Hand-over after my visit to a regional radiation protection service.

They map contaminated fields and yards from a few metres up, on foot today. They want a battery quadcopter that measures gamma radiation and can later spray dust binder on the spots it found. We would sell 300 a year.

What they need:
- Take-off mass under 25 kg with everything aboard; above that their licence changes.
- 10 kg of payload, with a 10 litre tank for the binder, sprayed at 4 l/min or more. Their spray kit has 6 mm hoses, and lances with M10 × 1 ends.
- 18 minutes in the air with the tank empty.
- Dose rates from 10 nSv/h to 100 mSv/h, with nuclides told apart at the low end.
- It keeps its height over uneven ground by itself.
- It flies on the packs they own: 44.4 V, 16 Ah, 142 × 228 × 78 mm, 4.2 kg. These are changed in the field, with gloves and no tools.
- One person carries it in a van bay of 800 × 800 mm, 550 mm high, and readies it without tools.
- It is hosed down after every contaminated flight, and the electronics must stay dry.
- The landing gear takes three times the take-off weight in a level landing.

Cost: 2,500 euro for the airframe and its motors, without battery, detector and flight electronics. Tools are written off over three years.

Our side: we assemble, mill, turn, cut and fold sheet, and print prototypes. Nearby suppliers cast, forge, extrude, lay up composites, mould rubber and plastics by all the common methods, bend tube, and make circuit boards.

**Design reasoning**

**What 25 kg asks of four rotors**

In hover each rotor lifts 25 × 9.81 / 4 = 61 N. For gusts and climbs I size the structure for 147 N per rotor, 2.4 times that. Each arm then bends with 147 N × 0.385 m = 57 N m at its folding joint. A level landing at three times the weight puts 184 N on average on each of four legs.

The dry aircraft is estimated at 14.5 kg, so 10 kg of binder leaves only 0.5 kg. That margin decides several materials.

**Stacking tank, battery and electronics**

The tank hangs low between the legs. The battery lies in a saddle in its top, and the electronics sit above in a closed hull. The battery slides out forwards, under the hull.

| Question | Chosen | Alternative | Why it loses |
|---|---|---|---|
| Battery | In the tank's saddle | On the canopy | Its top would be about 500 mm up, about 60 mm above the satellite antennas, and shade them |
| Arm fold | Sideways, upright pin | Downwards | Joint to pod edge is 420 mm; the arm is 375 mm above ground |
| Arm lock | Screwed sleeve | Hook latch | A hook across the 44 mm joint takes 57 / 0.044 = 1.3 kN, and its wear becomes play at the rotor |
| Arm tube | Carbon, 30 × 27 mm | Aluminium, same size | 0.34 kg more on four arms, two thirds of the margin |
| Detector | Crystal and Geiger counter | Either alone | See below |

**Propellers that clear the antennas**

The rotors stand 1,393 mm apart across the diagonal and the propellers measure 686 mm. The tips pass 353 mm from the centre, almost level with the tops of the front antennas, which reach out to 314 mm. A propeller a tenth larger would leave 5 mm.

| Per rotor | Needed | Available |
|---|---|---|
| Hover at 25 kg | 1.95 N m at 3,200 rpm | 2.4 N m rated |
| Full thrust | 4.8 N m at 5,000 rpm | 5.5 N m peak |

The needs are estimates. They assume that the propeller reaches 77% of ideal efficiency; at 65% hover takes 2.3 N m, only 4% under the rating. With 10 kg of binder the centre of mass lies about 18 mm behind the middle. The rear rotors then lift 18 / 493 = 4% more than the average and take 2.0 N m, or 2.4 at 65%, with nothing to spare, so torque and heat must be measured on a bench before release. The controller's 60 A limit gives 60 × 44.4 × 0.88 = 2.3 kW, or about 141 N of lift. A full pack's 50.4 V would allow about 153 N, so the controllers must also cap the speed at 5,000 rpm for 147 N to remain the structural load. The motors drive directly, on two 6900 bearings each.

**Arms that fold without tools**

Each arm turns 132° on an 8 mm pin, and its pod snaps on a rubber stud at the next joint. Open, a ribbed sleeve on M35 × 1.5 wedges on a 3° cone and draws the joint's faces together. It needs nine turns to unlock, and about 5 mm of travel remains to follow wear. Leads run through the joint's 20 mm bore, with slack stored in the outer tube.

At the body's socket the tube sees 147 N × 0.548 m / 912 mm³ = 88 MPa. Two ribs of 4 × 40 mm run from each socket to the next. Draft thins them to 3.5 mm at their edges, and they carry 147 N × 0.61 m × 0.71 / 1,940 mm³, about 33 MPa.

**Reading seven decades of dose rate**

A 38 mm cerium bromide crystal should count about 700 a second per µSv/h. That is 7 a second at 10 nSv/h, where a small Geiger counter gives one count in 5.6 minutes. At 100 mSv/h the crystal is blind. There the Geiger counter sees 30,000 pulses a second and records about 21,600 after 13 µs of dead time.

The 0.4 kg detector hangs on four dampers of 1.8 N/mm, and so bounces at 21 Hz. The rotors turn at 41 to 53 Hz in hover. A radar altimeter beneath looks slightly ahead and keeps the height.

**Legs that also carry the tank**

At full thrust the full tank, battery, front unit and landing gear pull about 105 N on average on each leg's upper seat, and about 160 N at the rear. In the landing case the leg bends at its tank clamp with 184 N × 79 mm, about 53 MPa beside the screw hole. The skid sees 184 N × 151 mm / 341 mm³ = 81 MPa at the tee's middle, and about 89 MPa beside its screw hole. As the full aircraft's weight lies 18 mm behind the middle, the skids' rear ends carry 9% more, up to 97 MPa, and the rear legs 39% more, up to 74 MPa. Flat braces under the battery tray tie opposite legs together and share their spread with the tank's clamps.

**What 300 a year pays for**

The cost of tools is spread over 900 aircraft. That carries a mould for the ribbed body, which would otherwise need long milling on every piece. It does not favour a blow mould for the tank, so the tank is rotationally moulded. Cast pods would still need their bores, seats and clamps machined, so I mill them whole.

| Pieces | Material | Process and what it asks |
|---|---|---|
| Body, leg seats, tees, collars, lock sleeves, blades | PA6-GF30 | Injection moulded with draft; close bores and threads cut afterwards |
| Canopy, belly cover, nose panel, detector case | ASA | Injection moulded, thin even walls |
| Tank | HDPE | Rotationally moulded, 3.5 mm wall; necks and blind inserts welded on |
| Caps | PP | Moulded, thread turned |
| Hinge forks, lugs, pods | 6061-T6 | Milled and turned |
| Propeller hubs, top plates | 7075-T6 | Milled; laser cut |
| Motor carriers, bells | 6061-T6 | Turned |
| Pins, motor shafts | Stainless 303 | Turned |
| Legs, skids | 6061-T6 tube | Bent; sawn |
| Tray, bracket, rests, braces, lids | 5052-H32 | Laser cut, bent where needed |

Stators, magnets, controllers, pumps, sensors, carbon tubes and connectors are bought.

**Keeping water out and leads in order**

Canopy and belly cover each press an endless foam gasket from 3 to 2 mm. Every lead leaves the hull through rubber, and a membrane vent serves the barometer. Motor controllers, lamps and camera lie outside the hull and are potted. Each arm plugs into the power board. Pumps have three-pole plugs and sensors four-pole ones, so 44.4 V cannot reach a 12 V unit. The 6 mm hoses end at a self-closing socket for the spray kit.

**Assembly and service**

Motors go into pods, pods on arms, and arms into the body, followed by leads and belly cover. Tank and landing gear are joined separately and then screwed under the body. Avionics, canopy, battery and propellers follow. A stator's plug passes through a slot in the pod, so a motor is changed without soldering.

**Check against the brief**

| Target | Verdict |
|---|---|
| Under 25 kg | To be tested: 24.5 kg estimated with 10 kg of binder, 24.8 kg with the tank full to the brim, both without the spray kit's hoses and lances. With 10 kg of binder these and the outlet's guard must stay under 0.46 kg together; the service must tell us its kit's mass |
| 10 kg payload | To be tested: hover takes 81% of rated torque on average, 84% at the rear |
| 10 litres | To be tested: about 10.2 litres can be filled, by estimate. With its rear end 20 mm farther forward the tank would take 9.8; those 20 mm add 20 mm × 220 cm² = 0.44 litre, for 0.04 kg of wall. The estimate may be high, so the first moulding must be measured |
| 4 l/min, spray kit | To be tested: two pumps rated 2.5 l/min each; two M10 × 1 mounts fitted, all four pod lids tapped for them |
| 18 minutes, empty | To be tested: 12 Ah at 31 A gives 23 minutes, with a quarter of the charge left |
| Dose range, nuclides | To be tested with known sources |
| Keeps its height | To be tested |
| Their battery, no tools | To be tested with gloves: it slides in between guides and needs two straps and one plug, but the front strap has only 10 mm of room under the hull, so it must close at the pack's side |
| Van bay | Met in size, once the blades are strapped: under 700 mm square with blades laid back, of 800, and 456 mm high, of 550. Whether one person can carry its 14.5 kg has to be tried |
| Readied without tools | To be tested: 36 turns of the sleeves by hand in all, and four blade straps to take off; that hand-tight joints stay free of play in flight is unproven |
| Hosing down | To be tested |
| Landing at three times weight | To be tested: the tubes see about 97 MPa at most; the welded tank inserts are unproven |
| 2,500 euro | Not costed, and needs suppliers' quotes before release; served by the moulded body, rotational tank and sheet parts |

Weak spots, all still open:
- At 25 kg the flight lasts about 10 minutes. We must ask the service whether that is enough for spraying.
- Losing one motor loses the aircraft, which can fall on someone. The flight controller must therefore keep it below 6 m over the ground and 5 m/s, and stop all motors within 0.5 s when one fails; none of this is in the model yet. The motors' running down counts as 0.3 s more. If they push it sideways with its own weight until then, it reaches 5 + 9.81 × 0.8 = 12.8 m/s. It goes 7 m meanwhile, 14 m in falling and 17 m in sliding at a friction of 0.5, or 38 m in all. The manual must keep everyone, the pilot too, at least 50 m off. Whoever comes closer is still in danger: either more rotors must keep it up after a failure, or the service must confirm that it can close off these 50 m.
- The tank's outlet hangs 26 mm above hard ground. It needs a guard, as a stone could tear it off.
- Nothing on the aircraft stops a folded rotor from turning. Four hook-and-loop straps, 25 × 400 mm, must be added to the parts list and packed for the van. Each goes round a rotor's two folded blades and the arm below them, about 300 mm, and the blades can't swing out until it is off.

design.py (build123d, millimetres) builds the pieces and their assembly, and ends with product, the parts list, where each made piece names the folder of its shop programs. Its other words: bodies: what moves as one, the first standing still; joins: how the copies of a body hold; joints: a tree, each at 0 in the pose drawn; stops: copies that meet at the end of a range; cables: drawn only; order: each copy with the way it comes from, and how far; show: about six seconds of the product at work; carries: the load of its use; yearly: how many are made in a year; spec: the ratings, loads, sizes and flows of such a product; drives: what moves each axis; tools: tool points with their payload; balances: it walks, flies, swims or balances; tolerances: datums, sizes and fits that matter, by piece. Part 1 of 4:

FILE: design.py
"""Radiation survey quadcopter: a folding crop-sprayer airframe that carries a gamma spectrometer. The nose points to -y."""

import math
from functools import cache

from build123d import *


# ---- Layout
WHEELBASE = 1393
ARM_Z = 375
ARM_ANGLES = (-45, 45, 135, 225)  # front left, rear left, rear right, front right
MOTOR_R = WHEELBASE / 2
HINGE_R = 312
FOLD = 132
TUBE_D, TUBE_BORE = 30, 27
TUBE_SEAT_D = TUBE_D + 0.1
TIE_R = {"front": 177, "rear": 198, "outer": 505}
DRAFT = 0.7
HOSE_D, HOSE_IN = 6, 9  # how far a hose enters a push-fit socket
M3_CLEAR, M4_CLEAR, M5_CLEAR = 3.4, 4.5, 5.5
INSERT_L = {3: 5, 4: 8}

# ---- Body; heights count from the arms' axis
BODY_WALL, RIB, BODY_TURN = 3, 2.2, 45
HULL = [(58, -108), (98, -58), (98, 58), (58, 108)]
HULL_TOP, RIB_TOP, HULL_BOTTOM = 19, 16, -20  # the hull's rim runs level over the sockets, and carries the canopy's gasket
GASKET_T, GASKET_SQUEEZED, GASKET_W = 3, 2, 5  # closed-cell foam
NOSE_WAY_X, NOSE_WAY = 33, (14, 6)  # the notch in that rim for the nose's leads
WING = [(86, -86), (104, -104), (132, -76), (132, 76), (104, 104), (86, 86)]
WING_TOP, WING_BOTTOM = 10, -5
WING_RIB, WING_BOSS_D = 2, 9.8  # at their tips
POCKET_R, ROOT_R = BODY_WALL / 2, 1  # inside corners between walls, and at the roots of ribs and bosses
HULL_R = 0.5  # more would make lumps where the chords cross deck and sockets
WELL_R = 56  # half of the square well
CHORDS, CHORD_T, CHORD_H = (WELL_R + 2, 70), 4, 40
SOCKET_D, SOCKET_FLOOR_R, SOCKET_END_R = 36, 68, 149
MOUTH_D, MOUTH_L = 39, 13
GLAND_D, GLAND_L, GLAND_NOSE = 35, 7, 9.5  # M35 x 1 inside the socket, where a tap can cut it
WEDGE_D, WEDGE_L, WEDGE_TAPER, WEDGE_SLIT, COLLAR_GAP = 33.6, 7, 8, 2, 1  # the collar has 1 mm left to drive its collet
WEDGE_R = SOCKET_END_R + COLLAR_GAP - GLAND_NOSE
WEDGE_FLAT = WEDGE_D / 2 - 0.7  # the gate's scar lies on this flat, clear of the socket's cone
GLAND_BORES = [(GLAND_D + 0.5, 1), (GLAND_D - 1, GLAND_NOSE + 0.1)]  # diameter, depth
ARM_BOLT_R, ARM_BOLT_SEAT, SPACER_D, WASHER_T = (80, 101), 20, 6, 0.8
SPACER_L = 2 * ARM_BOLT_SEAT - 0.3  # each bolt squeezes the socket on the tube, until the spacer stops it
POST_R, POST_TOP, POST_BOTTOM = 48, 19, -30
CANOPY_SCREWS = [(57, -92), (-57, -92), (80, 20), (-80, 20)]
CANOPY_SEAT, BELLY_SEAT = HULL_TOP + GASKET_SQUEEZED, HULL_BOTTOM - GASKET_SQUEEZED  # the covers seat on their bosses
VENT_HOLE, VENT_AT = 6, (84, 10)  # the deck's one hole takes a membrane vent, for the barometer
COLLAR_D, COLLAR_L = 39, 15

# ---- Canopy; heights count from the arms' axis
CANOPY_WALL, CANOPY_DRAFT, CANOPY_EDGE_R = 2.2, 3, 6
CANOPY_PLAN = [(55, -128), (106, -69), (106, 77), (54, 132)]
CANOPY_BOTTOM, CANOPY_TOP = -24, 47
ARCH_R, ARCH_Y = 420, 20
CROWN, SHOULDER = (66, 3), (125, 26)  # across, drop
RECESS = [(47, -30), (57, -18), (54, 100)]
RECESS_DEPTH, RECESS_FADE = 2.4, 1.1
LIP_T = 1.6  # a lip under the roof presses the gasket all round
NOSE_W, NOSE_H, NOSE_DEPTH, NOSE_Z = 96, 26, 12, -4
LAMP_X, NOSE_SCREW_X = 35, 19
HOOD, HOOD_H = (22, 20), 4

# ---- Belly cover and what the body holds
BELLY_D, BELLY_H, BELLY_WALL, BELLY_DRAFT, BELLY_EDGE_R = 139, 50, 2, 8, 16
BELLY_EAR_R, BELLY_FLANGE = 79, 2.5
LEAD_WAY_ANGLE, LEAD_WAY = 158, (26, 15)
ENTRY_R, ENTRY_GRIP = (63, 79), 0.2  # rubber blocks fill the lead ways, with so much squeeze on each side
BATTERY_LANE, CAN_DROP = 3.8, (-4, -7)  # their holes, beside and below the cord grip's middle
BUNG_R = (58, SOCKET_FLOOR_R)  # a rubber bung shuts each arm off from the well
BUNG_LIP = (3, 1.2)  # length and squeeze of its two lips
BUNG_HOLES = [(5.3, 4.5, 3.6), (-5.3, 4.5, 3.6), (-9, -1, 2), (9, -1, 1.8)]  # y, z and size of two power leads, signal lead and coax
GRIP_R, GRIP_SCREW_Y, GRIP_Z, GRIP_GAP, GRIP_T = 89, 11, -27, 5.4, 3  # the cord grip of the battery's leads
BOARD_T = 1.6
POWER_BOARD_R, XT60_R, XT60_PIN = 54, 35, 3.6
BATTERY_PAD, FRONT_PAD, BOARD_PLUG = (45, 4.5), (44, 4), (9, 24)
PLATE_T = 2

# ---- Arm hinge; x runs outward from the joint's face
PIN_Y, PIN_D = 24, 8
FORK_L, KNUCKLE_L, KNUCKLE_W, KNUCKLE_H, EAR_R = 45, 18, 40, 44, 8
FORK_D, FORK_SEAT = 36, 11
SLOT_BACK, SLOT_SIDE = 9, 13
NYLON_T, HINGE_PLAY = 1.6, 0.2  # a washer on each side of the lug
CLAMP_LUG, CLAMP_SCREW_X, CLAMP_SCREW_Z = (14, 26.5), (-39, -27), -22.5
CLAMP_NOTCH = (4, 6)
FORK_SAW_D, FORK_SAW_AT, SLIT = 50, (-36, -36), 1.2
CABLE_BORE, CABLE_EDGE_R = 20, 2
LAND_W, FORK_LAND, FORK_KEY_X, POD_KEY_X = 7, 18.5, -31, -57  # a screw through a hole in the tube clocks each clamp
NECK_D, NECK_L, LUG_H, LUG_R, LUG_L = 28, 30, 26, 8.7, 10
SLOT_H = LUG_H + 2 * NYLON_T + HINGE_PLAY
TONGUE_L, TONGUE_ROOT_L, TONGUE_ROOT_D, TONGUE_W = 27, 9.5, 39, 28
LOCK_TAPER, LOCK_GRIP = 3, 0.02  # the sleeve wedges on the tongue and on the lug's pad opposite, and draws the joint's faces together
LOCK_D, LOCK_PITCH, LOCK_END, BARREL_D, BARREL_END = 35, 1.5, 52, 33, 68  # M35 x 1.5
BARREL_SEAT, FUNNEL = 34.5, 3.4  # a cone leads from the tube's bore into the cable way
LUG_KEY_X, LUG_KEY_L = 55.5, 3  # two set screws, set in with the bond, clock and hold the tube, and end flush with its bore
SLEEVE_X, SLEEVE_D, SLEEVE_L = 15, 42, 53
SLEEVE_THREAD, SLEEVE_RELIEF = (17.5, 38.5), 4  # tight, the sleeve has 5 mm left to take up wear, swell and creep
DRAG_CORD, DRAG_Z, GROOVE_D, GROOVE_W = 1.5, 48, 35.4, 2  # an O-ring, squeezed by a fifth on the lug, keeps the sleeve from turning back
ANTENNA_X, ANTENNA_FOOT = -7.5, 12
REST_SCREW_X, REST_SCREW_Z, REST_FOOT, REST_W, REST_TIP = -11.5, 13, (-18, -5), 16, 8
CATCH_D, STUD_NECK, STUD_COLLAR = 8.5, 6, 3  # the folded pod snaps on a rubber stud
STUD_HEAD_D, STUD_THROAT = 13, 4.5
INSIDE_R, POD_INSIDE_R = 3.2, 4.2

# ---- Pod and motor; heights count from the arm's axis
POD_D, POD_H, POD_WALL, POD_FLOOR = 70, 36, 2.5, 3
POD_NECK, POD_CLAMP_END, POD_SEAT, POD_CLAMP_D = 38, 72, 35, 35
POD_LUG, POD_SCREW_X, POD_SCREW_Y, POD_SLIT_END = (51, 12), (-65, -50), 22, 42
LID_D, LID_T, LID_SCREW_R = 67, 4, 29
WINDOW_W, WINDOW_H, WINDOW_Z = 38, 12, -4
LENS_GATE, LENS_PAD_D = (26.5, 16, WINDOW_Z), 3  # a pad on the lens's back takes the gate, clear of its glued rim
PILOT_D, CARRIER_SCREW_R = 26, 16.5
PHASE_SLOT_X, PHASE_SLOT, PHASE_LEADS = -23.5, (22, 13), [(-25, y) for y in (4.5, 0, -4.5)]  # the stator's plug passes through the slot
BEARING_6900 = (10, 22, 6)
STATOR_D, STATOR_BORE, STATOR_L, STATOR_Z, WINDING_H = 62, 28, 24, 23.5, 2
CARRIER_TOP, WAVE_H = STATOR_Z + STATOR_L, 0.7  # a wave washer preloads both bearings with 30 N
BEARING_Z = (15.5, CARRIER_TOP - WAVE_H - BEARING_6900[2])
FLANGE_D, FLANGE_TOP = 41, 23
BELL_BOTTOM, BELL_TOP, BELL_BORE, BELL_WEB, BELL_BOSS = 19.5, 52.5, 67.6, 50.5, 48.5
BELL_NECK_D, BELL_NECK_H = 13, 6  # a neck inside the hub's bore lengthens the shaft's press seat
VENT_R, VENT_D = 19.5, 4
FAN_SLOTS, FAN_H, FAN_SAW_D, FAN_SAW_R = 8, 2.5, 20, 40.5  # the turning bell throws air out of these, and draws it through the windings
SHAFT_HEAD_D, SHAFT_END, SHAFT_TAP, SHAFT_WASHER_T = 14, BEARING_Z[0], (6, 13), 1.6
STUB_L, STUB_FLANGE, STUB_SCREW_R = 26, 3, 11
STUB_THREAD = (10, 1, 12)  # M10 x 1 for a spray kit's lance, which takes its hose at the nozzle

# ---- Propeller
PROP_D, PIVOT_R = 686, 27
HUB_Z, HUB_BASE, HUB_GAP, HUB_PLATE_T, HUB_SCREW_R = 53.5, 6, 15.6, 3, 11.5
SHAFT_HEAD_Z = HUB_Z + BELL_NECK_H  # the shaft's head seats on the bell's neck, and centres the hub
HUB_BLOCK, HUB_NOTCH_R = (30.6, 25), 4.2
DISC_T, DISC_H = 0.4, 0.8  # the disc spring is 0.9 high when free; the blade's screw draws it down to 0.7, where it presses with about 100 N
BUSH_D, EYE_BORE, EYE_D, EYE_H = 8, 8.1, 20, 14
BUSH_L = HUB_GAP - 0.1  # the plate seats on the hub first, and the blade's screw then draws its tip down on the bush
EYE_Z = DISC_H + EYE_H / 2
BLADE = [  # radius, leading edge (y, z), trailing edge (y, z), thickness
    (PIVOT_R, (9.7, 0), (-9.7, 0), 18),
    (41, (11.5, 0.2), (-11.7, -0.3), 13.2),
    (56, (14, 2.4), (-16.5, -3.6), 8),
    (76, (18.5, 5), (-28, -9.6), 5.6),
    (101, (19, 5.6), (-37, -14), 4.4),
    (132, (18, 5.2), (-33.5, -10.8), 4.1),
    (175, (16, 4.3), (-28, -7), 3.7),
    (230, (13, 3.4), (-21.5, -3.8), 3.1),
    (290, (10, 2.5), (-15.5, -1.9), 2.4),
    (PROP_D / 2, (7, 1.8), (-11.5, -1), 1.8),
]
BLADE_NOSE, BLADE_TAIL = 1.2, 0.8
BLADE_RISE = 1.5  # the blade lies so much over its eye, so that its own pull takes back part of the lift's bending
ROOT_CORES = [(1, 13), (-1, 9.5)]  # side and floor's slope of two pockets that keep the neck's walls even; they lie on top, where lift eases the pull
ROOT_CORE_X, ROOT_CORE_L, ROOT_CORE_W, ROOT_RIB, ROOT_FLOOR = 6, 52, (3.8, 14), 3.4, 4
BLADE_CAMBER = 0.045  # of the chord
BLADE_FOLD = 95

# ---- Landing gear
LEG_D, LEG_Y, LEG_TOP_X = 16, 46, 120
LEG_WALL = 3  # it takes a full diameter of the locating screws' thread
LEG_LEAN, LEG_SPLAY, KNEE_Z, KNEE_R = 7.5, 31, 135, 64
SKID_Z, SKID_L = 11, 394
FOOT_D, FOOT_L, FOOT_BORE = 22, 105, 15.2
FITTING_D, FITTING_PAD = 21.6, 11.5
SEAT_L, SEAT_FLOOR, SEAT_FLANGE, SEAT_SCREW_Y, SEAT_LOCK = 34, 4, (22, 48, 4), 17.5, 22
SEAT_RIB = [(22.5, -2.6), (22.5, -9), (5, -33)]  # a gusset's edge, from the flange down the socket
TEE_W, TEE_H, TEE_FLOOR, TEE_LOCK = 38, 36, 11.5, 25
CLAMP_Z, CLAMP_BACK, CLAMP_BASE, CLAMP_SCREW_Y = 172, 12.5, (48, 4), 18
CLAMP_H = 24  # the shortest length that is sawn from this extrusion
BRACE_W, BRACE_T, BRACE_EYE, BRACE_PLAY = 20, 4, 26, 0.2  # a brace under the battery's tray ties each leg to the one opposite
LEG_TOP_Z = ARM_Z + WING_BOTTOM
KNEE_X = LEG_TOP_X + (LEG_TOP_Z - KNEE_Z) * math.tan(math.radians(LEG_LEAN))
SKID_X = KNEE_X + (KNEE_Z - SKID_Z) * math.tan(math.radians(LEG_SPLAY))

# ---- Tank; heights count from the floor
TANK_WALL, TANK_R = 3.5, 10
TANK_WAIST, TANK_TOP = 152, 248
TANK_BOTTOM = 63
TANK_FRONT, TANK_REAR, FRONT_LEAN = -129, 252, 1.5
SADDLE_W, SADDLE_Z = 176, 209
SADDLE_END = 122  # its cheeks end blunt, so that the powder fills them
TANK_FLUTE_D, TANK_FLUTES = 24, [((133, -116, 154), (112, -99, 254)), *(((144.5, y, 180), (119, y, 256)) for y in (-16, 16))]
FILLER = {"d": 56, "y": 176, "seat": 232, "hole": 50, "bore": 46, "ribs": 16, "vent": 16, "spokes": 3}
OUTLET = {"d": 30, "y": -62, "hole": 24, "bore": 20, "ribs": 10, "vent": 10, "spokes": 0}
NECK_H, NECK_FLANGE, NECK_PITCH = 17, 2.5, 2
CAP_BEAD, CAP_HUB_R = (1.6, 1), 13  # width and height of the rim, ring and spokes on the filler cap
CAP_WALL, CAP_GASKET, CAP_SKIRT, CAP_RELIEF = 2.4, 1.6, 12.5, 3.5
CAP_STEP = 0.1  # the thread's relief stops short of the gasket's moulded seat, which the grooving tool must not rub
GASKET_OVER = 0.5  # a gasket is wider than its cap's thread, and snaps into the relief behind it
TEE_SEAL = 1.2  # a sealing washer of 1.5, squeezed
NUT_D, NUT_FLANGE_D, NUT_FLANGE_T, NUT_L, NUT_THREAD = 10, 18, 2, 13, 10  # blind flanged inserts M4, spin-welded into drilled holes
NUT_MELT = (0.4, 0.5)  # before welding, the shank is so much larger than its hole, and the flange so much thicker
BREATHER_BORE, BREATHER_PORT = 11, (8, 3)  # 95 mm2, so 5 l/min of air enter at 0.9 m/s
TRAY_T, SHEET_T, BEND_R = 2, 3, 3
TRAY_W, TRAY_Y, TRAY_SCREW_X, TRAY_SCREW_Y = 162, (-102, 146), 76, (-78, 118)
TRAY_RAMP, TRAY_GUIDE, TRAY_STOP = (10, 30), (26, 60), (14, 90)  # length and angle of the front, side and rear lips
BATTERY, BATTERY_Y, BATTERY_EDGE_R, BATTERY_FACE_H = (142, 228, 78), -92, 6, 72
STRAP_Y, STRAP_W, STRAP_T = (-8, 88), 25, 2
CHANNEL_W, CHANNEL_DEPTH = 30, 4  # the straps slide in these, under the tray
SCOOP, SCOOP_Y = (80, 40), -126  # a hollow in the saddle's front edge, under the battery's handle
PAD, PAD_AT = (12, 196), (56, 24)

# ---- Front unit; z counts from the tank's waist, y from the inserts in its front face
BRACKET_W, BRACKET_TOP, BRACKET_BOTTOM, BRACKET_LIP = 204, 32, -10, 20
SHELF_W, SHELF_L = 64, 54
TONGUE_PLATE_W, TONGUE_PLATE_Z, RADAR_SLOPE, RADAR_PLATE_L = 56, -68, -3.5, 34  # the radar looks 5 degrees ahead of straight down
PUMP_X, PUMP_SCREW_X, PUMP_SCREW_Z, BRACKET_SCREW = 73, 24, 12, (20, 12)
CASE, CASE_WALL, CASE_Y = (78, 52, 62), 2, -35
CASE_EARS = [(x, y) for x in (-42.5, 42.5) for y in (-13, 13)]
DAMPERS, DAMPER_H = [(x, y) for x in (-22, 22) for y in (-10, 12)], 10
DAMPER_D, DAMPER_WAIST, DAMPER_STUD = 10, 4, 8  # 0.4 kg on four of 1.8 N/mm bounce at 21 Hz, half of the slowest rotor's turning
KEEPERS, KEEPER_D, KEEPER_L, KEEPER_PLAY = [(0, -9), (0, 11)], 5, 15, 2  # two pins pass the shelf freely, and catch the detector if a damper tears
CRYSTAL_D, CRYSTAL_H, CRYSTAL_X = 42, 52, -13
GEIGER_D, GEIGER_H, GEIGER_AT, GEIGER_PADS_Y = 14, 40, (27, -13), -18  # a Geiger counter reads the dose rates that saturate the crystal
ANALYSER, ANALYSER_X, CASE_CABLE_X = (45, 59.8), 15, 29
ANALYSER_PLUG_Z, CRYSTAL_LEAD_Z = 41, 47
RADAR, RADAR_SCREWS = (100, 46, 13), [(x, 20) for x in (-17, 17)]
SPIGOT_D, SPIGOT_L, SPIGOT_FLANGE, SPIGOT_PITCH = 8, 6, 1.5, 0.5  # the keyed M8 sockets of detector, pumps and radar
SPIGOT_WELL, CONTACT_D, CONTACT_L = (5.6, 4), 1, 3.5
PUMP_POLES = [(0, -1.7), (0, 1.7), (-1.7, 0)]  # M8 with three poles, IEC 61076-2-104, for the pumps' 44.4 V
SENSOR_POLES = [(0.5, -1.7), (0.5, 1.7), (-1.45, -1.075), (-1.45, 1.075)]  # M8 with four poles, for 12 V and the bus; neither plug enters the other's socket
SOCKET_FLAT, SOCKET_L, SOCKET_SEAL = 3.4, 8, 0.8  # the detector's socket sits in a D-hole, with its key toward the shelf's notch
PLUG_D, PLUG_H, PLUG_TAIL = 10, 15, (13, 0, 10.5)


def polar(r, angle):
    return (r * math.cos(math.radians(angle)), r * math.sin(math.radians(angle)))


def ring_of(r, count=4, start=0):
    return [polar(r, start + k * 360 / count) for k in range(count)]


def both_sides(half):
    return [*half, *((-x, y) for x, y in reversed(half))]


def octagon(r):
    return ring_of(r / math.cos(math.pi / 8), 8, 22.5)


def outline(points, radius=0, inset=0):
    with BuildSketch() as sketch:
        Polygon(*points, align=None)
        if inset:
            offset(amount=-inset, kind=Kind.INTERSECTION)
        if radius:
            fillet(sketch.vertices(), radius)
    face = sketch.face()
    return face if face.normal_at().Z > 0 else -face


def oblong(w, h, radius=0, at=(0, 0)):
    return outline([(at[0] + x * w / 2, at[1] + y * h / 2) for x, y in ((1, -1), (1, 1), (-1, 1), (-1, -1))], radius)


def drafted(face, z0, z1, draft=DRAFT):
    """A prism from z0 to z1 that narrows toward z1."""
    face = face.moved(Location((0, 0, z0)))
    return Solid.extrude_taper(face if z1 > z0 else -face, (0, 0, z1 - z0), draft)


def parted(face, top, bottom, draft=DRAFT):
    """A prism that narrows both ways from the parting plane z = 0."""
    return drafted(face, 0, top, draft).fuse(drafted(face, 0, bottom, draft))


def rod(a, b, d, draft=0):
    """A round bar from a to b, d across at a."""
    way = Vector(b) - Vector(a)
    if not draft:
        return Solid.make_cylinder(d / 2, way.length, Plane(a, z_dir=way))
    return Solid.make_cone(d / 2, d / 2 - way.length * math.tan(math.radians(draft)), way.length, Plane(a, z_dir=way))


def slab(x, y, z):
    return Solid.make_box(x[1] - x[0], y[1] - y[0], z[1] - z[0], Plane((x[0], y[0], z[0])))


def turned(profile):
    """The solid of a (radius, z) profile."""
    return Solid.revolve(Face(Wire.make_polygon([(r, 0, z) for r, z in profile])), 360, Axis.Z)


def ring(bore, d, z0, z1):
    return turned([(bore / 2, z0), (d / 2, z0), (d / 2, z1), (bore / 2, z1)])


def rib(a, b, top, bottom, t=RIB):
    """A wall from a to b that thins both ways from z = 0."""
    way, slope = Vector(*b) - Vector(*a), math.tan(math.radians(DRAFT))
    side = [(t / 2 - abs(z) * slope, z) for z in sorted({bottom, 0, top})]
    plane = Plane(a, x_dir=Vector(0, 0, 1).cross(way), z_dir=way)
    return Solid.extrude(plane * Face(Wire.make_polygon([*side, *((-x, z) for x, z in reversed(side))])), way)


def post(at, d, top, bottom):
    ends = [rod((*at, 0), (*at, z), d, DRAFT) for z in (top, bottom) if z]
    return ends[0].fuse(*ends[1:]) if ends[1:] else ends[0]


def around(shape, count=4, start=0):
    return [shape.rotate(Axis.Z, start + k * 360 / count) for k in range(count)]


# ---- Where the groups lie
CENTRE = Pos(0, 0, ARM_Z)
ARMS = [CENTRE * Rot(0, 0, angle) for angle in ARM_ANGLES]
HINGES = [arm * Pos(HINGE_R, 0, 0) for arm in ARMS]
PODS = [arm * Pos(MOTOR_R, 0, 0) for arm in ARMS]
HUBS = [pod * Pos(0, 0, HUB_Z) * Rot(0, 0, 90) for pod in PODS]
RESTS = [hinge * Pos(0, -KNUCKLE_W / 2, 0) * Rot(90, 0, 0) for hinge in HINGES]
PIVOTS = [hub * Rot(0, 0, turn) * Pos(PIVOT_R, 0, HUB_BASE) for hub in HUBS for turn in (0, 180)]
OUTWARD, FORWARD, OVER = Rot(0, 90, 0), Rot(90, 0, 0), Rot(180, 0, 0)
SIDES = [Rot(0, 0, 0), Rot(0, 0, 180)]
LEGS = [side * Pos(0, y, 0) for side in SIDES for y in (-LEG_Y, LEG_Y)]
LEG_TOP = Pos(LEG_TOP_X, 0, LEG_TOP_Z) * Rot(0, -LEG_LEAN, 0)
LEG_FOOT = Pos(SKID_X, 0, SKID_Z) * Rot(0, -LEG_SPLAY, 0)
LEG_CLAMP = LEG_TOP * Pos(0, 0, (CLAMP_Z - LEG_TOP_Z) / math.cos(math.radians(LEG_LEAN)))
BRACE_Z = SADDLE_Z - BRACE_T
BRACE_HOLE = Pos(LEG_TOP_X + (LEG_TOP_Z - BRACE_Z - BRACE_T / 2) * math.tan(math.radians(LEG_LEAN)), 0, BRACE_T / 2) * Rot(0, -LEG_LEAN, 0)
NOSE_FACE = Pos(0, CANOPY_PLAN[0][1], CANOPY_BOTTOM) * Rot(90 - CANOPY_DRAFT, 0, 0) * Pos(0, NOSE_Z - CANOPY_BOTTOM, 0)
NOSE = CENTRE * NOSE_FACE
BELLY = CENTRE * Pos(0, 0, BELLY_SEAT)
GRIP = Rot(0, 0, LEAD_WAY_ANGLE) * Pos(GRIP_R, 0, GRIP_Z)
GRIP_SCREWS = [tuple((GRIP * Pos(0, y, 0)).position)[:2] for y in (-GRIP_SCREW_Y, GRIP_SCREW_Y)]
GRIP_SEAT = GRIP_Z - GRIP_GAP / 2
POWER = CENTRE * Pos(0, 0, POST_BOTTOM - BOARD_T)
AVIONICS = CENTRE * Pos(0, 0, POST_TOP + PLATE_T)
TRAY = Pos(0, 0, SADDLE_Z)
PACK = TRAY * Pos(0, BATTERY_Y, TRAY_T + GASKET_SQUEEZED)
FRONT = Pos(0, TANK_FRONT, TANK_WAIST) * Rot(-FRONT_LEAN, 0, 0) * Pos(0, -NUT_FLANGE_T, 0)
CASE_TOP = BRACKET_TOP - SHEET_T - DAMPER_H - SHEET_T
DETECTOR = FRONT * Pos(0, CASE_Y, CASE_TOP)
RADAR_PLATE = Pos(0, 0, TONGUE_PLATE_Z) * Rot(RADAR_SLOPE, 0, 0) * OVER
CLAMP_NUTS = [leg * LEG_CLAMP * Pos(-CLAMP_BACK, y, 0) * OUTWARD for leg in LEGS for y in (-CLAMP_SCREW_Y, CLAMP_SCREW_Y)]
TRAY_HOLES = [(x, y) for x in (-TRAY_SCREW_X, TRAY_SCREW_X) for y in TRAY_SCREW_Y]
TRAY_NUTS = [Pos(x, y, SADDLE_Z) for x, y in TRAY_HOLES]
PUMP_HOLES = [(side * PUMP_X + x, PUMP_SCREW_Z) for side in (1, -1) for x in (-PUMP_SCREW_X, PUMP_SCREW_X)]
BRACKET_HOLES = [(side * BRACKET_SCREW[0], BRACKET_SCREW[1]) for side in (1, -1)]
FRONT_NUTS = [FRONT * Pos(x, 0, z) * FORWARD for x, z in PUMP_HOLES + BRACKET_HOLES]
TANK_NUTS = CLAMP_NUTS + TRAY_NUTS + FRONT_NUTS
SEAT_HOLES = [(side * LEG_TOP_X, leg + y) for side in (1, -1) for leg in (-side * LEG_Y, side * LEG_Y) for y in (-SEAT_SCREW_Y, SEAT_SCREW_Y)]


# ---- Body
def drilled_seat(d, mouth, floor):
    """A drilled socket along z, which ends in the drill's point."""
    return turned([(0, mouth), (d / 2, mouth), (d / 2, floor), (0, floor + math.copysign(d / 2 / math.tan(math.radians(59)), floor - mouth))])


def cable_way():
    return rod((SOCKET_FLOOR_R, 0, 0), (WELL_R - 2, 0, 0), TUBE_BORE + 1.5, 0.7)


def wedge_seat():
    """The cone in a socket's mouth that closes the collet on the tube."""
    end = WEDGE_R - (WEDGE_D - TUBE_D + 0.2) / 2 / math.tan(math.radians(WEDGE_TAPER))
    return rod((WEDGE_R, 0, 0), (end, 0, 0), WEDGE_D, WEDGE_TAPER)


def insert_hole(at, mouth, floor, size):
    """A straight seat for a threaded insert, and the drafted core behind it."""
    seat = mouth + math.copysign(INSERT_L[size] + 0.3, floor - mouth)
    return rod((*at, mouth), (*at, seat), size + 1).fuse(rod((*at, seat), (*at, floor), size + 0.8, DRAFT))


def hull_band(width):
    """A strip that follows the middle of the hull's wall."""
    outer, inner = (outline(both_sides(HULL), 4.5 + side * width / 2, (BODY_WALL - side * width) / 2) for side in (1, -1))
    return outer, inner


def nose_way():
    return drafted(oblong(NOSE_WAY[0], 2 * BODY_WALL, at=(NOSE_WAY_X, HULL[0][1] + BODY_WALL / 2)), HULL_TOP, HULL_TOP - NOSE_WAY[1], 3)


def inside_corners(part):
    """The edges at which two faces meet in a sharp hollow corner."""
    sides = {}
    for face in part.faces():
        for edge in face.edges():
            sides.setdefault(edge, []).append((edge, face.normal_at(edge @ 0.5)))
    pairs = [pair for pair in sides.values() if len(pair) == 2]
    return [edge for (edge, a), (_, b) in pairs if a.get_angle(b) > 35 and a.cross(b).dot(edge % 0.5) < 0]


def wing_pockets():
    """The rooms under one wing's deck, between its rim, its ribs and their bosses; the deck is solid where it meets a socket."""
    mouth, bosses = SOCKET_END_R - MOUTH_L, [at for at in SEAT_HOLES if at[0] > 0]
    flank = [(0, SOCKET_D / 2), (mouth - 14, SOCKET_D / 2), (mouth - 2, MOUTH_D / 2), (SOCKET_END_R, MOUTH_D / 2)]
    with BuildSketch() as plan:
        add(outline(WING, 0, BODY_WALL))
        add(outline(both_sides(HULL), 6, -0.2), mode=Mode.SUBTRACT)
        add([outline([*flank, *((x, -y) for x, y in reversed(flank))], 0, -0.1).rotate(Axis.Z, angle) for angle in ARM_ANGLES[:2]], mode=Mode.SUBTRACT)
        with Locations((WING[2][0], 0), *bosses):
            Rectangle(WING[2][0], WING_RIB, mode=Mode.SUBTRACT)
        with Locations(*bosses):
            Circle(WING_BOSS_D / 2, mode=Mode.SUBTRACT)
        offset(amount=-POCKET_R - 0.5)
        offset(amount=POCKET_R + 0.5)
    with BuildPart() as pockets:
        add([drafted(face if face.normal_at().Z > 0 else -face, WING_BOTTOM, WING_TOP - BODY_WALL) for face in plan.faces()])
        fillet(pockets.edges().group_by(Axis.Z)[-1], POCKET_R)
    return pockets.part


@cache
def make_body(bored=True):
    hull, half = both_sides(HULL), BODY_WALL / 2
    rib_end = HULL[1][0] - half
    with BuildPart() as body:
        # Side wings: a deck with a rim and ribs under it, for the leg seats
        add(parted(outline(WING, 3), WING_TOP, WING_BOTTOM))
        add(wing_pockets(), mode=Mode.SUBTRACT)
        mirror(about=Plane.YZ)
        # Hull: a wall round a web
        add(parted(outline(hull, 6), HULL_TOP, HULL_BOTTOM))
        for start, end in ((half, HULL_TOP + 1), (-half, HULL_BOTTOM - 1)):
            add(drafted(outline(hull, 3, BODY_WALL), start, end, -DRAFT), mode=Mode.SUBTRACT)
        # Central well and ribs; above the web, nose and tail keep a bay for the receivers
        add(slab((-CHORDS[0], CHORDS[0]), (-CHORDS[0], CHORDS[0]), (-BODY_WALL, BODY_WALL)), mode=Mode.SUBTRACT)
        for c in CHORDS:
            add(around(rib((c, -c), (c, c), CHORD_H / 2, -CHORD_H / 2, CHORD_T)))
        for side in (1, -1):
            add([rib((side * CHORDS[1], y), (side * rib_end, y), RIB_TOP, HULL_BOTTOM) for y in (-20, 0, 20)])
            add([rib((x, side * CHORDS[1]), (x, side * (HULL[3][1] - half)), 0, HULL_BOTTOM) for x in (-20, 0, 20)])
        # Under the deck, four walls across the sockets close the outer chords to an octagon, the seat of the belly's gasket
        add(around(rib(*octagon(CHORDS[1])[:2], 0, HULL_BOTTOM, BODY_WALL)))
        # Four sockets, and four posts for the power board and the avionics plate
        mouth = SOCKET_END_R - MOUTH_L
        socket = [(0, WELL_R), (SOCKET_D / 2, WELL_R + half), (SOCKET_D / 2, mouth - 2.5), (MOUTH_D / 2, mouth), (MOUTH_D / 2, SOCKET_END_R), (0, SOCKET_END_R)]
        add(around(turned(socket).moved(OUTWARD), start=45))
        add(around(post((POST_R, 0), 9, POST_TOP, POST_BOTTOM)) + around(rib((POST_R + 3, 0), (CHORDS[0], 0), RIB_TOP, HULL_BOTTOM)))
        # Bosses for the arm bolts, the canopy, the belly cover and the cord grip
        for r in ARM_BOLT_R:
            add(around(rod((r, 0, -ARM_BOLT_SEAT), (r, 0, ARM_BOLT_SEAT), 11), start=45))
        add([post(at, 8.6, CANOPY_SEAT, 0) for at in CANOPY_SCREWS])
        add(around(post((BELLY_EAR_R, 0), 8.6, 0, BELLY_SEAT)))
        add([*(post(at, 8.6, 0, GRIP_SEAT) for at in GRIP_SCREWS), rib(*GRIP_SCREWS, 0, GRIP_SEAT + GRIP_GAP, 3)])
        # Within the hull, every wall, rib, socket and boss runs into the next with a radius
        within = outline(hull, 6, half)
        corners = [edge for edge in inside_corners(body.part) if within.is_inside((edge.center().X, edge.center().Y, 0))]
        fillet([edge for edge in corners if not edge.is_closed], HULL_R)
        fillet([edge for edge in corners if edge.is_closed], ROOT_R)  # round the two bosses that stand free
        # The nose's lead way, vent, sockets, bolt holes, and the cored holes of the inserts; the sprue stands in the vent's place
        holes = [nose_way(), *(insert_hole(at, z, math.copysign(1, z), 3) for at in ring_of(POST_R) for z in (POST_TOP, POST_BOTTOM))]
        holes += [insert_hole(at, CANOPY_SEAT, 3, 3) for at in CANOPY_SCREWS] + [insert_hole(at, BELLY_SEAT, -3, 3) for at in ring_of(BELLY_EAR_R)]
        holes += [insert_hole(at, WING_BOTTOM, WING_TOP - 2.5, 4) for at in SEAT_HOLES] + [insert_hole(at, GRIP_SEAT, -3, 3) for at in GRIP_SCREWS]
        if bored:
            steps = [drilled_seat(d, SOCKET_END_R, SOCKET_END_R - depth) for d, depth in ((TUBE_SEAT_D, SOCKET_END_R - SOCKET_FLOOR_R), *GLAND_BORES)]
            bore = rod((0, 0, SOCKET_END_R), (0, 0, SOCKET_END_R - GLAND_L - 1), GLAND_D).fuse(*steps).moved(OUTWARD).fuse(cable_way(), wedge_seat())
            bore = bore.fuse(*(rod((r, 0, -25), (r, 0, 25), SPACER_D + 0.1) for r in ARM_BOLT_R))
            holes += [rod((*VENT_AT, -half), (*VENT_AT, half), VENT_HOLE), *around(bore, start=45)]
        add(holes, mode=Mode.SUBTRACT)
    with BuildPart() as on_axes:  # the piece's own x and y run along its sockets
        add(body.part.rotate(Axis.Z, BODY_TURN))
    return on_axes.part


def roof(inset):
    """The canopy's top: a crown and two shoulders, arched from nose to tail."""
    crown, shoulder = (CROWN[0], ARCH_R - CROWN[1] - inset), (SHOULDER[0], ARCH_R - SHOULDER[1] - 1.07 * inset)
    with BuildPart() as arch:
        with BuildSketch(Plane.XZ) as section:
            with BuildLine():
                ThreePointArc((-crown[0], crown[1]), (0, ARCH_R - inset), crown)
                Polyline(crown, shoulder, (shoulder[0], ARCH_R - 130), (-shoulder[0], ARCH_R - 130), (-shoulder[0], shoulder[1]), (-crown[0], crown[1]))
            make_face()
            fillet(section.vertices().group_by(Axis.Y)[-1], 9 - inset)
        revolve(axis=Axis.X, revolution_arc=70)
    return arch.part.rotate(Axis.X, -35).moved(Pos(0, ARCH_Y, CANOPY_TOP - ARCH_R))


@cache
def canopy_skin(inset):
    """The canopy as one solid, inset from its outside."""
    with BuildPart() as skin:
        add(drafted(outline(both_sides(CANOPY_PLAN), 14 - inset, inset), CANOPY_BOTTOM, CANOPY_TOP + 5, CANOPY_DRAFT))
        add(roof(inset), mode=Mode.INTERSECT)
        fillet([edge for edge in skin.edges() if edge.bounding_box().min.Z > 0], CANOPY_EDGE_R - inset)
        floor = roof(inset + RECESS_DEPTH).rotate(Axis((0, RECESS[0][1], CANOPY_TOP), (1, 0, 0)), RECESS_FADE)
        add(drafted(outline(both_sides(RECESS), 8 + inset, 6 - inset), CANOPY_TOP - 17 - inset, CANOPY_TOP + 2, -25).cut(floor), mode=Mode.SUBTRACT)
    return skin.part


def canopy_reliefs():
    """What is left open under the canopy's rim: an arch over each arm, and a side over each wing."""
    r, deck = SOCKET_D / 2 + 1, WING_TOP + 0.5
    with BuildSketch(Plane.YZ.offset(100)) as arch:
        with BuildLine():
            ThreePointArc((-r, 1), (0, r), (r, 1))
            Polyline((r, 1), (r + 2, -40), (-r - 2, -40), (-r, 1))
        make_face()
    return around(Solid.extrude(arch.sketch.face(), (200, 0, 0)), start=45) + around(drafted(outline([(80, -80), (220, -220), (220, 220), (80, 80)]), -40, deck, 1), 2)


def canopy_wells():
    return [rod((*at, CANOPY_SEAT + 2), (*at, CANOPY_TOP), 7, -1) for at in CANOPY_SCREWS]


NOSE_HOLES = [(0, 6), *((side * x, d) for side in (1, -1) for x, d in ((NOSE_SCREW_X, 3.2), (LAMP_X, 6)))]


@cache
def make_canopy(drilled=True):
    with BuildPart() as canopy:
        add(canopy_skin(0))
        add(canopy_skin(CANOPY_WALL), mode=Mode.SUBTRACT)
        for relief in canopy_reliefs():
            add(relief, mode=Mode.SUBTRACT)
        outer, inner = hull_band(LIP_T)
        add(drafted(outer, CANOPY_SEAT, CANOPY_TOP, -DRAFT).cut(drafted(inner, CANOPY_SEAT, CANOPY_TOP, DRAFT)).intersect(roof(CANOPY_WALL / 2)))
        roots = canopy.edges(Select.NEW)
        for at in CANOPY_SCREWS:
            add(rod((*at, CANOPY_SEAT), (*at, CANOPY_TOP), 10.4, -1).intersect(roof(CANOPY_WALL / 2)))
            roots += canopy.edges(Select.NEW)
        fillet(roots, CANOPY_WALL / 4)  # where lip and bosses leave the roof; more would sink its face
        add(canopy_wells() + [rod((*at, CANOPY_SEAT), (*at, CANOPY_TOP), M3_CLEAR) for at in CANOPY_SCREWS], mode=Mode.SUBTRACT)
        if drilled:
            add([rod((x, 0, -4), (x, 0, 1), d).moved(NOSE_FACE) for x, d in NOSE_HOLES], mode=Mode.SUBTRACT)
    return canopy.part


def make_canopy_gasket():
    outer, inner = hull_band(GASKET_W)
    with BuildPart() as gasket:
        extrude(outer, GASKET_T)
        extrude(inner, GASKET_T, mode=Mode.SUBTRACT)
    return gasket.part


def hood_room(grown=0):
    room = drafted(oblong(HOOD[0] - 4 + 2 * grown, HOOD[1] - 4 + 2 * grown, 1.2 + grown), NOSE_DEPTH - 3, NOSE_DEPTH + HOOD_H - 2 + grown, 6)
    return room.fillet(0.5, room.edges().group_by(Axis.Z)[-1])  # the camera leaves room for no more


@cache
def make_nose_panel():
    with BuildPart() as panel:
        add(drafted(oblong(NOSE_W, NOSE_H, 11), 0, NOSE_DEPTH, 8))
        fillet(panel.edges().group_by(Axis.Z)[-1], 3)
        add(drafted(oblong(48, 3, 1, (0, 7)), NOSE_DEPTH - 1, NOSE_DEPTH + 3, 4))  # the camera's visor
        add(drafted(oblong(*HOOD, 3), NOSE_DEPTH - 2, NOSE_DEPTH + HOOD_H, 6))  # and its hood
        add(drafted(oblong(NOSE_W - 4, NOSE_H - 4, 9), 0, NOSE_DEPTH - 2, 8), mode=Mode.SUBTRACT)
        add([rod((side * NOSE_SCREW_X, 0, NOSE_DEPTH - 1), (side * NOSE_SCREW_X, 0, 0), 6.2, 1) for side in (1, -1)])
        corners = [edge for edge in inside_corners(panel.part) if edge.center().Z < NOSE_DEPTH - 1]
        fillet([edge for edge in corners if not edge.is_closed], ROOT_R)  # round the floor
        fillet([edge for edge in corners if edge.is_closed], ROOT_R / 2)  # round the bosses
        add([hood_room(), *(rod((side * NOSE_SCREW_X, 0, 0), (side * NOSE_SCREW_X, 0, NOSE_DEPTH - 2.5), 2.4, 0.6) for side in (1, -1))], mode=Mode.SUBTRACT)
        with BuildSketch(Plane.XY.offset(NOSE_DEPTH - 2)):
            Circle(4.05)
            with Locations((LAMP_X, 0), (-LAMP_X, 0)):
                Circle(5.05)
        extrude(amount=HOOD_H + 2, mode=Mode.SUBTRACT)
    return panel.part


def belly_skin(inset):
    with BuildPart() as skin:
        add(rod((0, 0, 0), (0, 0, inset - BELLY_H), BELLY_D - 2 * inset, BELLY_DRAFT))
        fillet(skin.edges().sort_by(Axis.Z)[0], BELLY_EDGE_R - inset)
    return skin.part


def lead_way(grown=0):
    return drafted(oblong(60, LEAD_WAY[0] + 2 * grown, at=(BELLY_D / 2, 0)), 0, -LEAD_WAY[1] - grown, 5).rotate(Axis.Z, LEAD_WAY_ANGLE)


def belly_flange():
    return outline(octagon(CHORDS[1] + GASKET_W / 2), 4)


@cache
def make_belly_cover():
    with BuildPart() as cover:
        add(belly_skin(0))
        add([drafted(belly_flange(), 0, -BELLY_FLANGE, 2), *around(drafted(oblong(22, 11, 5, (BELLY_EAR_R - 6, 0)), 0, -BELLY_FLANGE, 2))])
        add(belly_skin(BELLY_WALL), mode=Mode.SUBTRACT)
        add(around(lead_way(), 2), mode=Mode.SUBTRACT)
        with Locations(*ring_of(BELLY_EAR_R)):
            Cylinder(M3_CLEAR / 2, 2 * BELLY_FLANGE, mode=Mode.SUBTRACT)
    return cover.part


def make_belly_gasket():
    with BuildPart() as gasket:
        extrude(belly_flange(), GASKET_T)
        extrude(outline(octagon(CHORDS[1] - GASKET_W / 2), 2), GASKET_T, mode=Mode.SUBTRACT)
    return gasket.part


def make_lead_clamp():
    with BuildPart() as clamp:
        with BuildSketch():
            SlotCenterToCenter(2 * GRIP_SCREW_Y, 9, rotation=90)
            with Locations((0, -GRIP_SCREW_Y), (0, GRIP_SCREW_Y)):
                Circle(M3_CLEAR / 2, mode=Mode.SUBTRACT)
        extrude(amount=GRIP_T)
    return clamp.part


def make_power_board():
    with BuildPart() as board:
        extrude(outline(octagon(POWER_BOARD_R)), BOARD_T)
        with Locations(*ring_of(POST_R)):
            Hole(1.6)
        with PolarLocations(XT60_R, 4, 45), Locations((0, -XT60_PIN), (0, XT60_PIN)):
            Hole(2.25)
        with PolarLocations(BATTERY_PAD[0], 1, LEAD_WAY_ANGLE), Locations((0, -BATTERY_PAD[1]), (0, BATTERY_PAD[1])):
            Hole(2.2)
    return board.part


def make_avionics_plate():
    with BuildPart() as plate:
        with BuildSketch() as sketch:
            RectangleRounded(2 * POST_R + 12, 46, 6)
            RectangleRounded(46, 2 * POST_R + 12, 6)
            fillet(sketch.vertices().sort_by_distance((0, 0, 0))[:4], 6)
            with Locations(*ring_of(POST_R)):
                Circle(M3_CLEAR / 2, mode=Mode.SUBTRACT)
        extrude(amount=PLATE_T)
    return plate.part


def flutes(count, r, w, h, z0, z1):
    """Grip ribs round a cap or sleeve, standing h proud of the radius r."""
    return around(drafted(oblong(h + 1, w, at=(r + (h - 1) / 2, 0)), z0, z1, 0.55), count)


GLAND = [(GLAND_D / 2, 0), (GLAND_D / 2, 0.6 - GLAND_L), (GLAND_D / 2 - 0.6, -GLAND_L), (GLAND_D / 2 - 0.6, -GLAND_NOSE)]


@cache
def make_root_collar(cut=True):
    """A gland nut: it screws into the socket's mouth and drives the collet into its cone."""
    with BuildPart() as collar:
        add(rod((0, 0, 0), (0, 0, COLLAR_L), COLLAR_D, DRAFT))
        chamfer(collar.edges().sort_by(Axis.Z)[-1], 1)
        add(flutes(30, COLLAR_D / 2, 2, 0.6, 0, COLLAR_L - 2))
        add(turned([(0, 0), *GLAND, (0, -GLAND_NOSE)]) if cut else rod((0, 0, 0), (0, 0, -GLAND_NOSE), GLAND_D + 0.8, 1))
        add(rod((0, 0, -GLAND_NOSE), (0, 0, COLLAR_L), TUBE_D + 0.15, -0.55), mode=Mode.SUBTRACT)
    return collar.part


def make_root_collet():
    with BuildPart() as collet:
        add(rod((0, 0, 0), (0, 0, WEDGE_L), WEDGE_D, WEDGE_TAPER))
        Hole(TUBE_D / 2 - 0.02)
        add(slab((-WEDGE_D, 0), (-WEDGE_SLIT / 2, WEDGE_SLIT / 2), (0, WEDGE_L)), mode=Mode.SUBTRACT)
        split(bisect_by=Plane((WEDGE_FLAT, 0, 0), z_dir=Vector(1, 0, 0).rotate(Axis.Y, -1)), keep=Keep.BOTTOM)
    return collet.part


# ---- Arm hinge
def land(d, top):
    """A flat for a screw's head on top of a round clamp, with flanks that run into the circle."""
    touch = math.degrees(math.atan2(top, LAND_W / 2) - math.acos(d / 2 / math.hypot(LAND_W / 2, top)))
    return outline(both_sides([(0.1, 0), polar(d / 2, touch), (LAND_W / 2, top)]))


def fork_socket_section():
    with BuildSketch() as section:
        Circle(FORK_D / 2)
        Rectangle(*CLAMP_LUG, align=(Align.CENTER, Align.MAX))
        fillet([v for v in section.vertices() if -FORK_D / 2 < v.Y < -1], INSIDE_R)
        fillet(section.vertices().group_by(Axis.Y)[0], 1.5)
        add(land(FORK_D, FORK_LAND))
    return section.face()


def knuckle_plan():
    with BuildSketch() as plan:
        with BuildLine():
            Polyline((0, PIN_Y + EAR_R), (-6, PIN_Y + EAR_R), (-KNUCKLE_L, KNUCKLE_W / 2), (-KNUCKLE_L, -KNUCKLE_W / 2), (0, -KNUCKLE_W / 2), (0, PIN_Y - EAR_R))
            ThreePointArc((0, PIN_Y - EAR_R), (EAR_R, PIN_Y), (0, PIN_Y + EAR_R))
        make_face()
    return plan.face()


def knuckle_section():
    with BuildSketch() as section:
        add(oblong(KNUCKLE_W / 2 + PIN_Y + EAR_R, KNUCKLE_H, at=((PIN_Y + EAR_R - KNUCKLE_W / 2) / 2, 0)))
        fillet(section.vertices().group_by(Axis.X)[0], 5)
    return section.face()


def tongue_section(d):
    with BuildSketch() as section:
        Circle(d / 2)
        Circle(NECK_D / 2 + 0.1, mode=Mode.SUBTRACT)
        add(oblong(20, TONGUE_W, at=(-16, 0)), mode=Mode.INTERSECT)
    return section.face()


def lock_r(x):
    """The radius of the cone on which the sleeve meets tongue and pad."""
    return LOCK_D / 2 + 0.06 + (SLEEVE_X + SLEEVE_THREAD[0] - x) * math.tan(math.radians(LOCK_TAPER))


def fork_slot():
    return oblong(30, SLOT_H, INSIDE_R, (SLOT_SIDE + 15, 0))


def cable_mouth(part):
    """The edge of the cable way in the joint's face."""
    return [edge for edge in part.edges().filter_by(GeomType.CIRCLE) if abs(edge.radius - CABLE_BORE / 2) < 0.01 and edge.arc_center.length < 0.01]


CLAMP_NOTCH_X = sum(CLAMP_SCREW_X) / 2

@cache
def make_hinge_fork():
    with BuildPart() as fork:
        extrude(knuckle_plan(), KNUCKLE_H / 2, both=True)
        extrude(Plane.YZ * knuckle_section(), KNUCKLE_L, both=True, mode=Mode.INTERSECT)
        extrude(Plane.YZ.offset(-FORK_L) * fork_socket_section(), FORK_L - KNUCKLE_L, dir=(1, 0, 0))
        add(Solid.extrude(Plane.YZ * tongue_section(TONGUE_ROOT_D), (TONGUE_L, 0, 0)).intersect(rod((1, 0, 0), (TONGUE_L, 0, 0), 2 * lock_r(1), LOCK_TAPER)))
        extrude(Plane.YZ * tongue_section(TONGUE_ROOT_D), TONGUE_ROOT_L, dir=(1, 0, 0))
        extrude(Plane.YZ.offset(-SLOT_BACK) * fork_slot(), 2 * SLOT_BACK, dir=(1, 0, 0), mode=Mode.SUBTRACT)
        add([rod((-FORK_L, 0, 0), (-FORK_SEAT, 0, 0), TUBE_SEAT_D), rod((-FORK_L, 0, 0), (0, 0, 0), CABLE_BORE)], mode=Mode.SUBTRACT)
        fillet(cable_mouth(fork), CABLE_EDGE_R)
        add([rod((-FORK_L, 0, 0), (0.5 - FORK_L, 0, 0), TUBE_SEAT_D + 1, 45), rod((FORK_KEY_X, 0, 0), (FORK_KEY_X, 0, FORK_LAND), 3)], mode=Mode.SUBTRACT)
        add(drafted(oblong(CLAMP_NOTCH[0], FORK_D, at=(CLAMP_NOTCH_X, 0)), -CLAMP_LUG[1], CLAMP_NOTCH[1] - CLAMP_LUG[1], 0), mode=Mode.SUBTRACT)
        with BuildSketch(Plane.XZ):
            with Locations((FORK_SAW_AT[0] - 20, FORK_SAW_AT[1])):
                SlotCenterToCenter(40, FORK_SAW_D)
        extrude(amount=SLIT / 2, both=True, mode=Mode.SUBTRACT)
        for x in CLAMP_SCREW_X:
            add([rod((x, -10, CLAMP_SCREW_Z), (x, 0, CLAMP_SCREW_Z), M3_CLEAR), rod((x, 0, CLAMP_SCREW_Z), (x, 10, CLAMP_SCREW_Z), 3)], mode=Mode.SUBTRACT)
        add([rod((0, PIN_Y, -25), (0, PIN_Y, 25), PIN_D), rod((ANTENNA_X, 0, -25), (ANTENNA_X, 0, 25), 6)], mode=Mode.SUBTRACT)
        add([rod((REST_SCREW_X, -KNUCKLE_W / 2, z), (REST_SCREW_X, 8 - KNUCKLE_W / 2, z), 3) for z in (-REST_SCREW_Z, REST_SCREW_Z)], mode=Mode.SUBTRACT)
    return fork.part


def lug_plan():
    """The eye, and the flat that meets the back of the fork's slot when the arm is folded."""
    touch, along = Vector(polar(SLOT_BACK, 180 - FOLD)), Vector(polar(1, 90 - FOLD))
    corner = touch + along * ((LUG_L - touch.X) / along.X)
    with BuildSketch() as plan:
        with Locations((0, PIN_Y)):
            Circle(LUG_R)
            Polygon((0, -PIN_Y), (LUG_L, -PIN_Y), (corner.X, corner.Y), (touch.X, touch.Y), polar(LUG_R, 195 - FOLD), (0, 0), align=None)
    return plan.face()


def lug_section():
    with BuildSketch() as section:
        Circle(NECK_D / 2)
        Rectangle(PIN_Y + LUG_R + 2, LUG_H, align=(Align.MIN, Align.CENTER))
    return section.face()


BARREL = [(NECK_D / 2, TONGUE_L), (NECK_D / 2, NECK_L), (LOCK_D / 2 - 1, NECK_L), (LOCK_D / 2, NECK_L + 1), (LOCK_D / 2, LOCK_END - 1), (BARREL_D / 2, LOCK_END), (BARREL_D / 2, BARREL_END - 0.4), (BARREL_D / 2 - 0.4, BARREL_END)]
BARREL_BORE = [(TUBE_SEAT_D / 2 + 0.4, BARREL_END), (TUBE_SEAT_D / 2, BARREL_END - 0.4), (TUBE_SEAT_D / 2, BARREL_SEAT), (CABLE_BORE / 2 + FUNNEL, BARREL_SEAT), (CABLE_BORE / 2, BARREL_SEAT - FUNNEL)]


@cache
def make_hinge_lug():
    with BuildPart() as lug:
        add(turned([(CABLE_BORE / 2, 0), (NECK_D / 2, 0), *BARREL, *BARREL_BORE]).moved(OUTWARD))
        extrude(lug_plan(), LUG_H / 2, both=True)
        add(rod((LUG_L, 0, 0), (TONGUE_L, 0, 0), 2 * lock_r(LUG_L), LOCK_TAPER).intersect(slab((0, TONGUE_L), (0, PIN_Y), (-LUG_H / 2, LUG_H / 2))))  # the pad
        add([rod((0, 0, 0), (NECK_L, 0, 0), CABLE_BORE), rod((0, PIN_Y, -15), (0, PIN_Y, 15), PIN_D)], mode=Mode.SUBTRACT)
        fillet(cable_mouth(lug), CABLE_EDGE_R)
        add(rod((LUG_KEY_X, 0, -20), (LUG_KEY_X, 0, 20), 3), mode=Mode.SUBTRACT)
    return lug.part


PIN_THREAD, PIN_FLATS = 6, 10
PIN = [(0, 3.5), (5.5, 3.5), (6, 3), (6, 0), (PIN_D / 2 - 0.02, 0), (PIN_D / 2 - 0.02, 1.5 - KNUCKLE_H), (PIN_THREAD / 2, 1 - KNUCKLE_H), (PIN_THREAD / 2, -KNUCKLE_H - 9.5), (PIN_THREAD / 2 - 0.7, -KNUCKLE_H - 10.2), (0, -KNUCKLE_H - 10.2)]


def make_hinge_pin():
    with BuildPart() as pin:
        add(turned(PIN))
        add(around(slab((PIN_FLATS / 2, 7), (-6, 6), (0.8, 4)), 2), mode=Mode.SUBTRACT)
    return pin.part


SLEEVE_MOUTH = [(lock_r(SLEEVE_X) + 0.35, 0), *((lock_r(SLEEVE_X + z) - LOCK_GRIP, z) for z in (1, SLEEVE_THREAD[0]))]
LOCK_CORE_R = 16.7
SLEEVE_GROOVES = [(SLEEVE_THREAD[1], SLEEVE_THREAD[1] + SLEEVE_RELIEF), (DRAG_Z - GROOVE_W / 2, DRAG_Z + GROOVE_W / 2)]


@cache
def make_lock_sleeve(cut=True):
    """Cone, thread and grooves are cut in one chucking; the moulding has stock on all of them."""
    start, end = SLEEVE_THREAD
    bore = [*SLEEVE_MOUTH, (LOCK_D / 2, start), (LOCK_D / 2, end), (LOCK_CORE_R, end), (LOCK_CORE_R, SLEEVE_L)]
    cored = [*((r - 0.4, z) for r, z in SLEEVE_MOUTH[1:]), (LOCK_CORE_R - 0.05, start + 0.5), (LOCK_CORE_R - 0.4, SLEEVE_L)]
    with BuildPart() as sleeve:
        add(turned([(SLEEVE_D / 2, 0), (SLEEVE_D / 2 - 0.4, SLEEVE_L - 10), (SLEEVE_D / 2 - 1.6, SLEEVE_L), *reversed(bore if cut else [(cored[0][0] + 0.05, 0), *cored])]))
        add(flutes(10, SLEEVE_D / 2, 7, 0.6, 0, SLEEVE_L - 11))
        if cut:
            add([rod((0, 0, a), (0, 0, b), GROOVE_D) for a, b in SLEEVE_GROOVES], mode=Mode.SUBTRACT)
    return sleeve.part


def catch_place():
    """Where the side of the neighbouring pod arrives when it is folded, from a fork's side; z points forward along its way."""
    centre = Vector(HINGE_R, PIN_Y) + Vector(MOTOR_R - HINGE_R, -PIN_Y).rotate(Axis.Z, FOLD)
    return Pos(centre.Y - HINGE_R, 0, centre.X - KNUCKLE_W / 2) * Rot(0, 90 + FOLD, 0) * Pos(0, 0, POD_D / 2)


def rest_line():
    """The foot's end, the bend and the tab's tip, as x and z in the middle of the sheet."""
    stud, tip = ((catch_place() * Pos(x, 0, STUD_COLLAR + SHEET_T / 2)).position for x in (0, REST_TIP))
    corner = stud + (stud - tip) * ((stud.Z - SHEET_T / 2) / (tip.Z - stud.Z))
    return [(REST_FOOT[0], SHEET_T / 2), (corner.X, corner.Z), (tip.X, tip.Z)]


def rest_foot():
    return oblong(REST_FOOT[1] - REST_FOOT[0], 2 * REST_SCREW_Z + 10, 3, (sum(REST_FOOT) / 2, 0))


def rest_keyhole():
    """The stud's hole, open to the tab's tip by a throat that its neck squeezes through."""
    with BuildSketch() as keyhole:
        Circle(STUD_NECK / 2)
        half = [(0, STUD_THROAT / 2), (REST_TIP - 3, STUD_THROAT / 2), (REST_TIP + 1, STUD_NECK / 2 + 1.5)]
        add(outline([*half, *((x, -y) for x, y in reversed(half))]))
    return keyhole.face()


@cache
def make_arm_rest():
    with BuildPart() as rest:
        add(bent_strip(rest_line(), REST_W, Plane.XZ))
        extrude(rest_foot(), SHEET_T, dir=(0, 0, 1))
        add([rod((REST_SCREW_X, y, 0), (REST_SCREW_X, y, SHEET_T), M3_CLEAR) for y in (-REST_SCREW_Z, REST_SCREW_Z)], mode=Mode.SUBTRACT)
        add(drafted(rest_keyhole(), 0, STUD_COLLAR + SHEET_T + 1, 0).moved(catch_place()), mode=Mode.SUBTRACT)
    return rest.part


def make_rest_stud():
    """A barb for the hole in the pod's wall, a cushion, and a wide head behind the rest."""
    back, inside = STUD_COLLAR + SHEET_T, -POD_WALL - 0.5
    with BuildPart() as stud:
        add(turned([(0, inside - 7), (2.5, inside - 7), (CATCH_D / 2 + 0.75, inside - 2), (CATCH_D / 2 + 0.75, inside - 1), (CATCH_D / 2 - 0.25, inside), (CATCH_D / 2 - 0.25, 0), (STUD_HEAD_D / 2, 0), (STUD_HEAD_D / 2, STUD_COLLAR),
                    (STUD_NECK / 2, STUD_COLLAR), (STUD_NECK / 2, back), (STUD_HEAD_D / 2, back), (STUD_HEAD_D / 2, back + 2), (STUD_HEAD_D / 2 - 1.5, back + 3.5), (0, back + 3.5)]))
    return stud.part


# ---- Pod and motor
def pod_plan():
    with BuildSketch() as plan:
        Circle(POD_D / 2)
        Rectangle(POD_NECK, POD_LUG[0], align=(Align.MAX, Align.CENTER))
        fillet([v for v in plan.vertices() if -POD_NECK + 1 < v.X < 0], 9)
    return plan.face()


def pod_pocket():
    with BuildSketch() as pocket:
        Circle(POD_D / 2 - POD_WALL)
        with PolarLocations(LID_SCREW_R + 1.5, 4, 45):
            Circle(5, mode=Mode.SUBTRACT)
        fillet([v for v in pocket.vertices() if math.hypot(v.X, v.Y) > POD_D / 2 - POD_WALL - 0.1 and abs(v.Y) > 1], POD_INSIDE_R)
    return pocket.face()


def pod_clamp_section():
    with BuildSketch() as section:
        Circle(POD_CLAMP_D / 2)
        Rectangle(*POD_LUG)
        fillet([v for v in section.vertices() if abs(v.X) < POD_CLAMP_D / 2 and abs(v.Y) > 1], POD_INSIDE_R)
        add(land(POD_CLAMP_D, POD_H / 2))
    return section.face()


def window(shrink=0):
    with BuildSketch() as slot:
        with Locations((0, WINDOW_Z)):
            SlotOverall(WINDOW_W - shrink, WINDOW_H - shrink)
    return slot.face()


def phase_slot(grown=0):
    with BuildSketch() as slot:
        with Locations((PHASE_SLOT_X, 0)):
            SlotOverall(*(size + 2 * grown for size in PHASE_SLOT), rotation=90)
    return slot.face()


POD_SCREWS = [(x, side * POD_SCREW_Y) for x in POD_SCREW_X for side in (1, -1)]
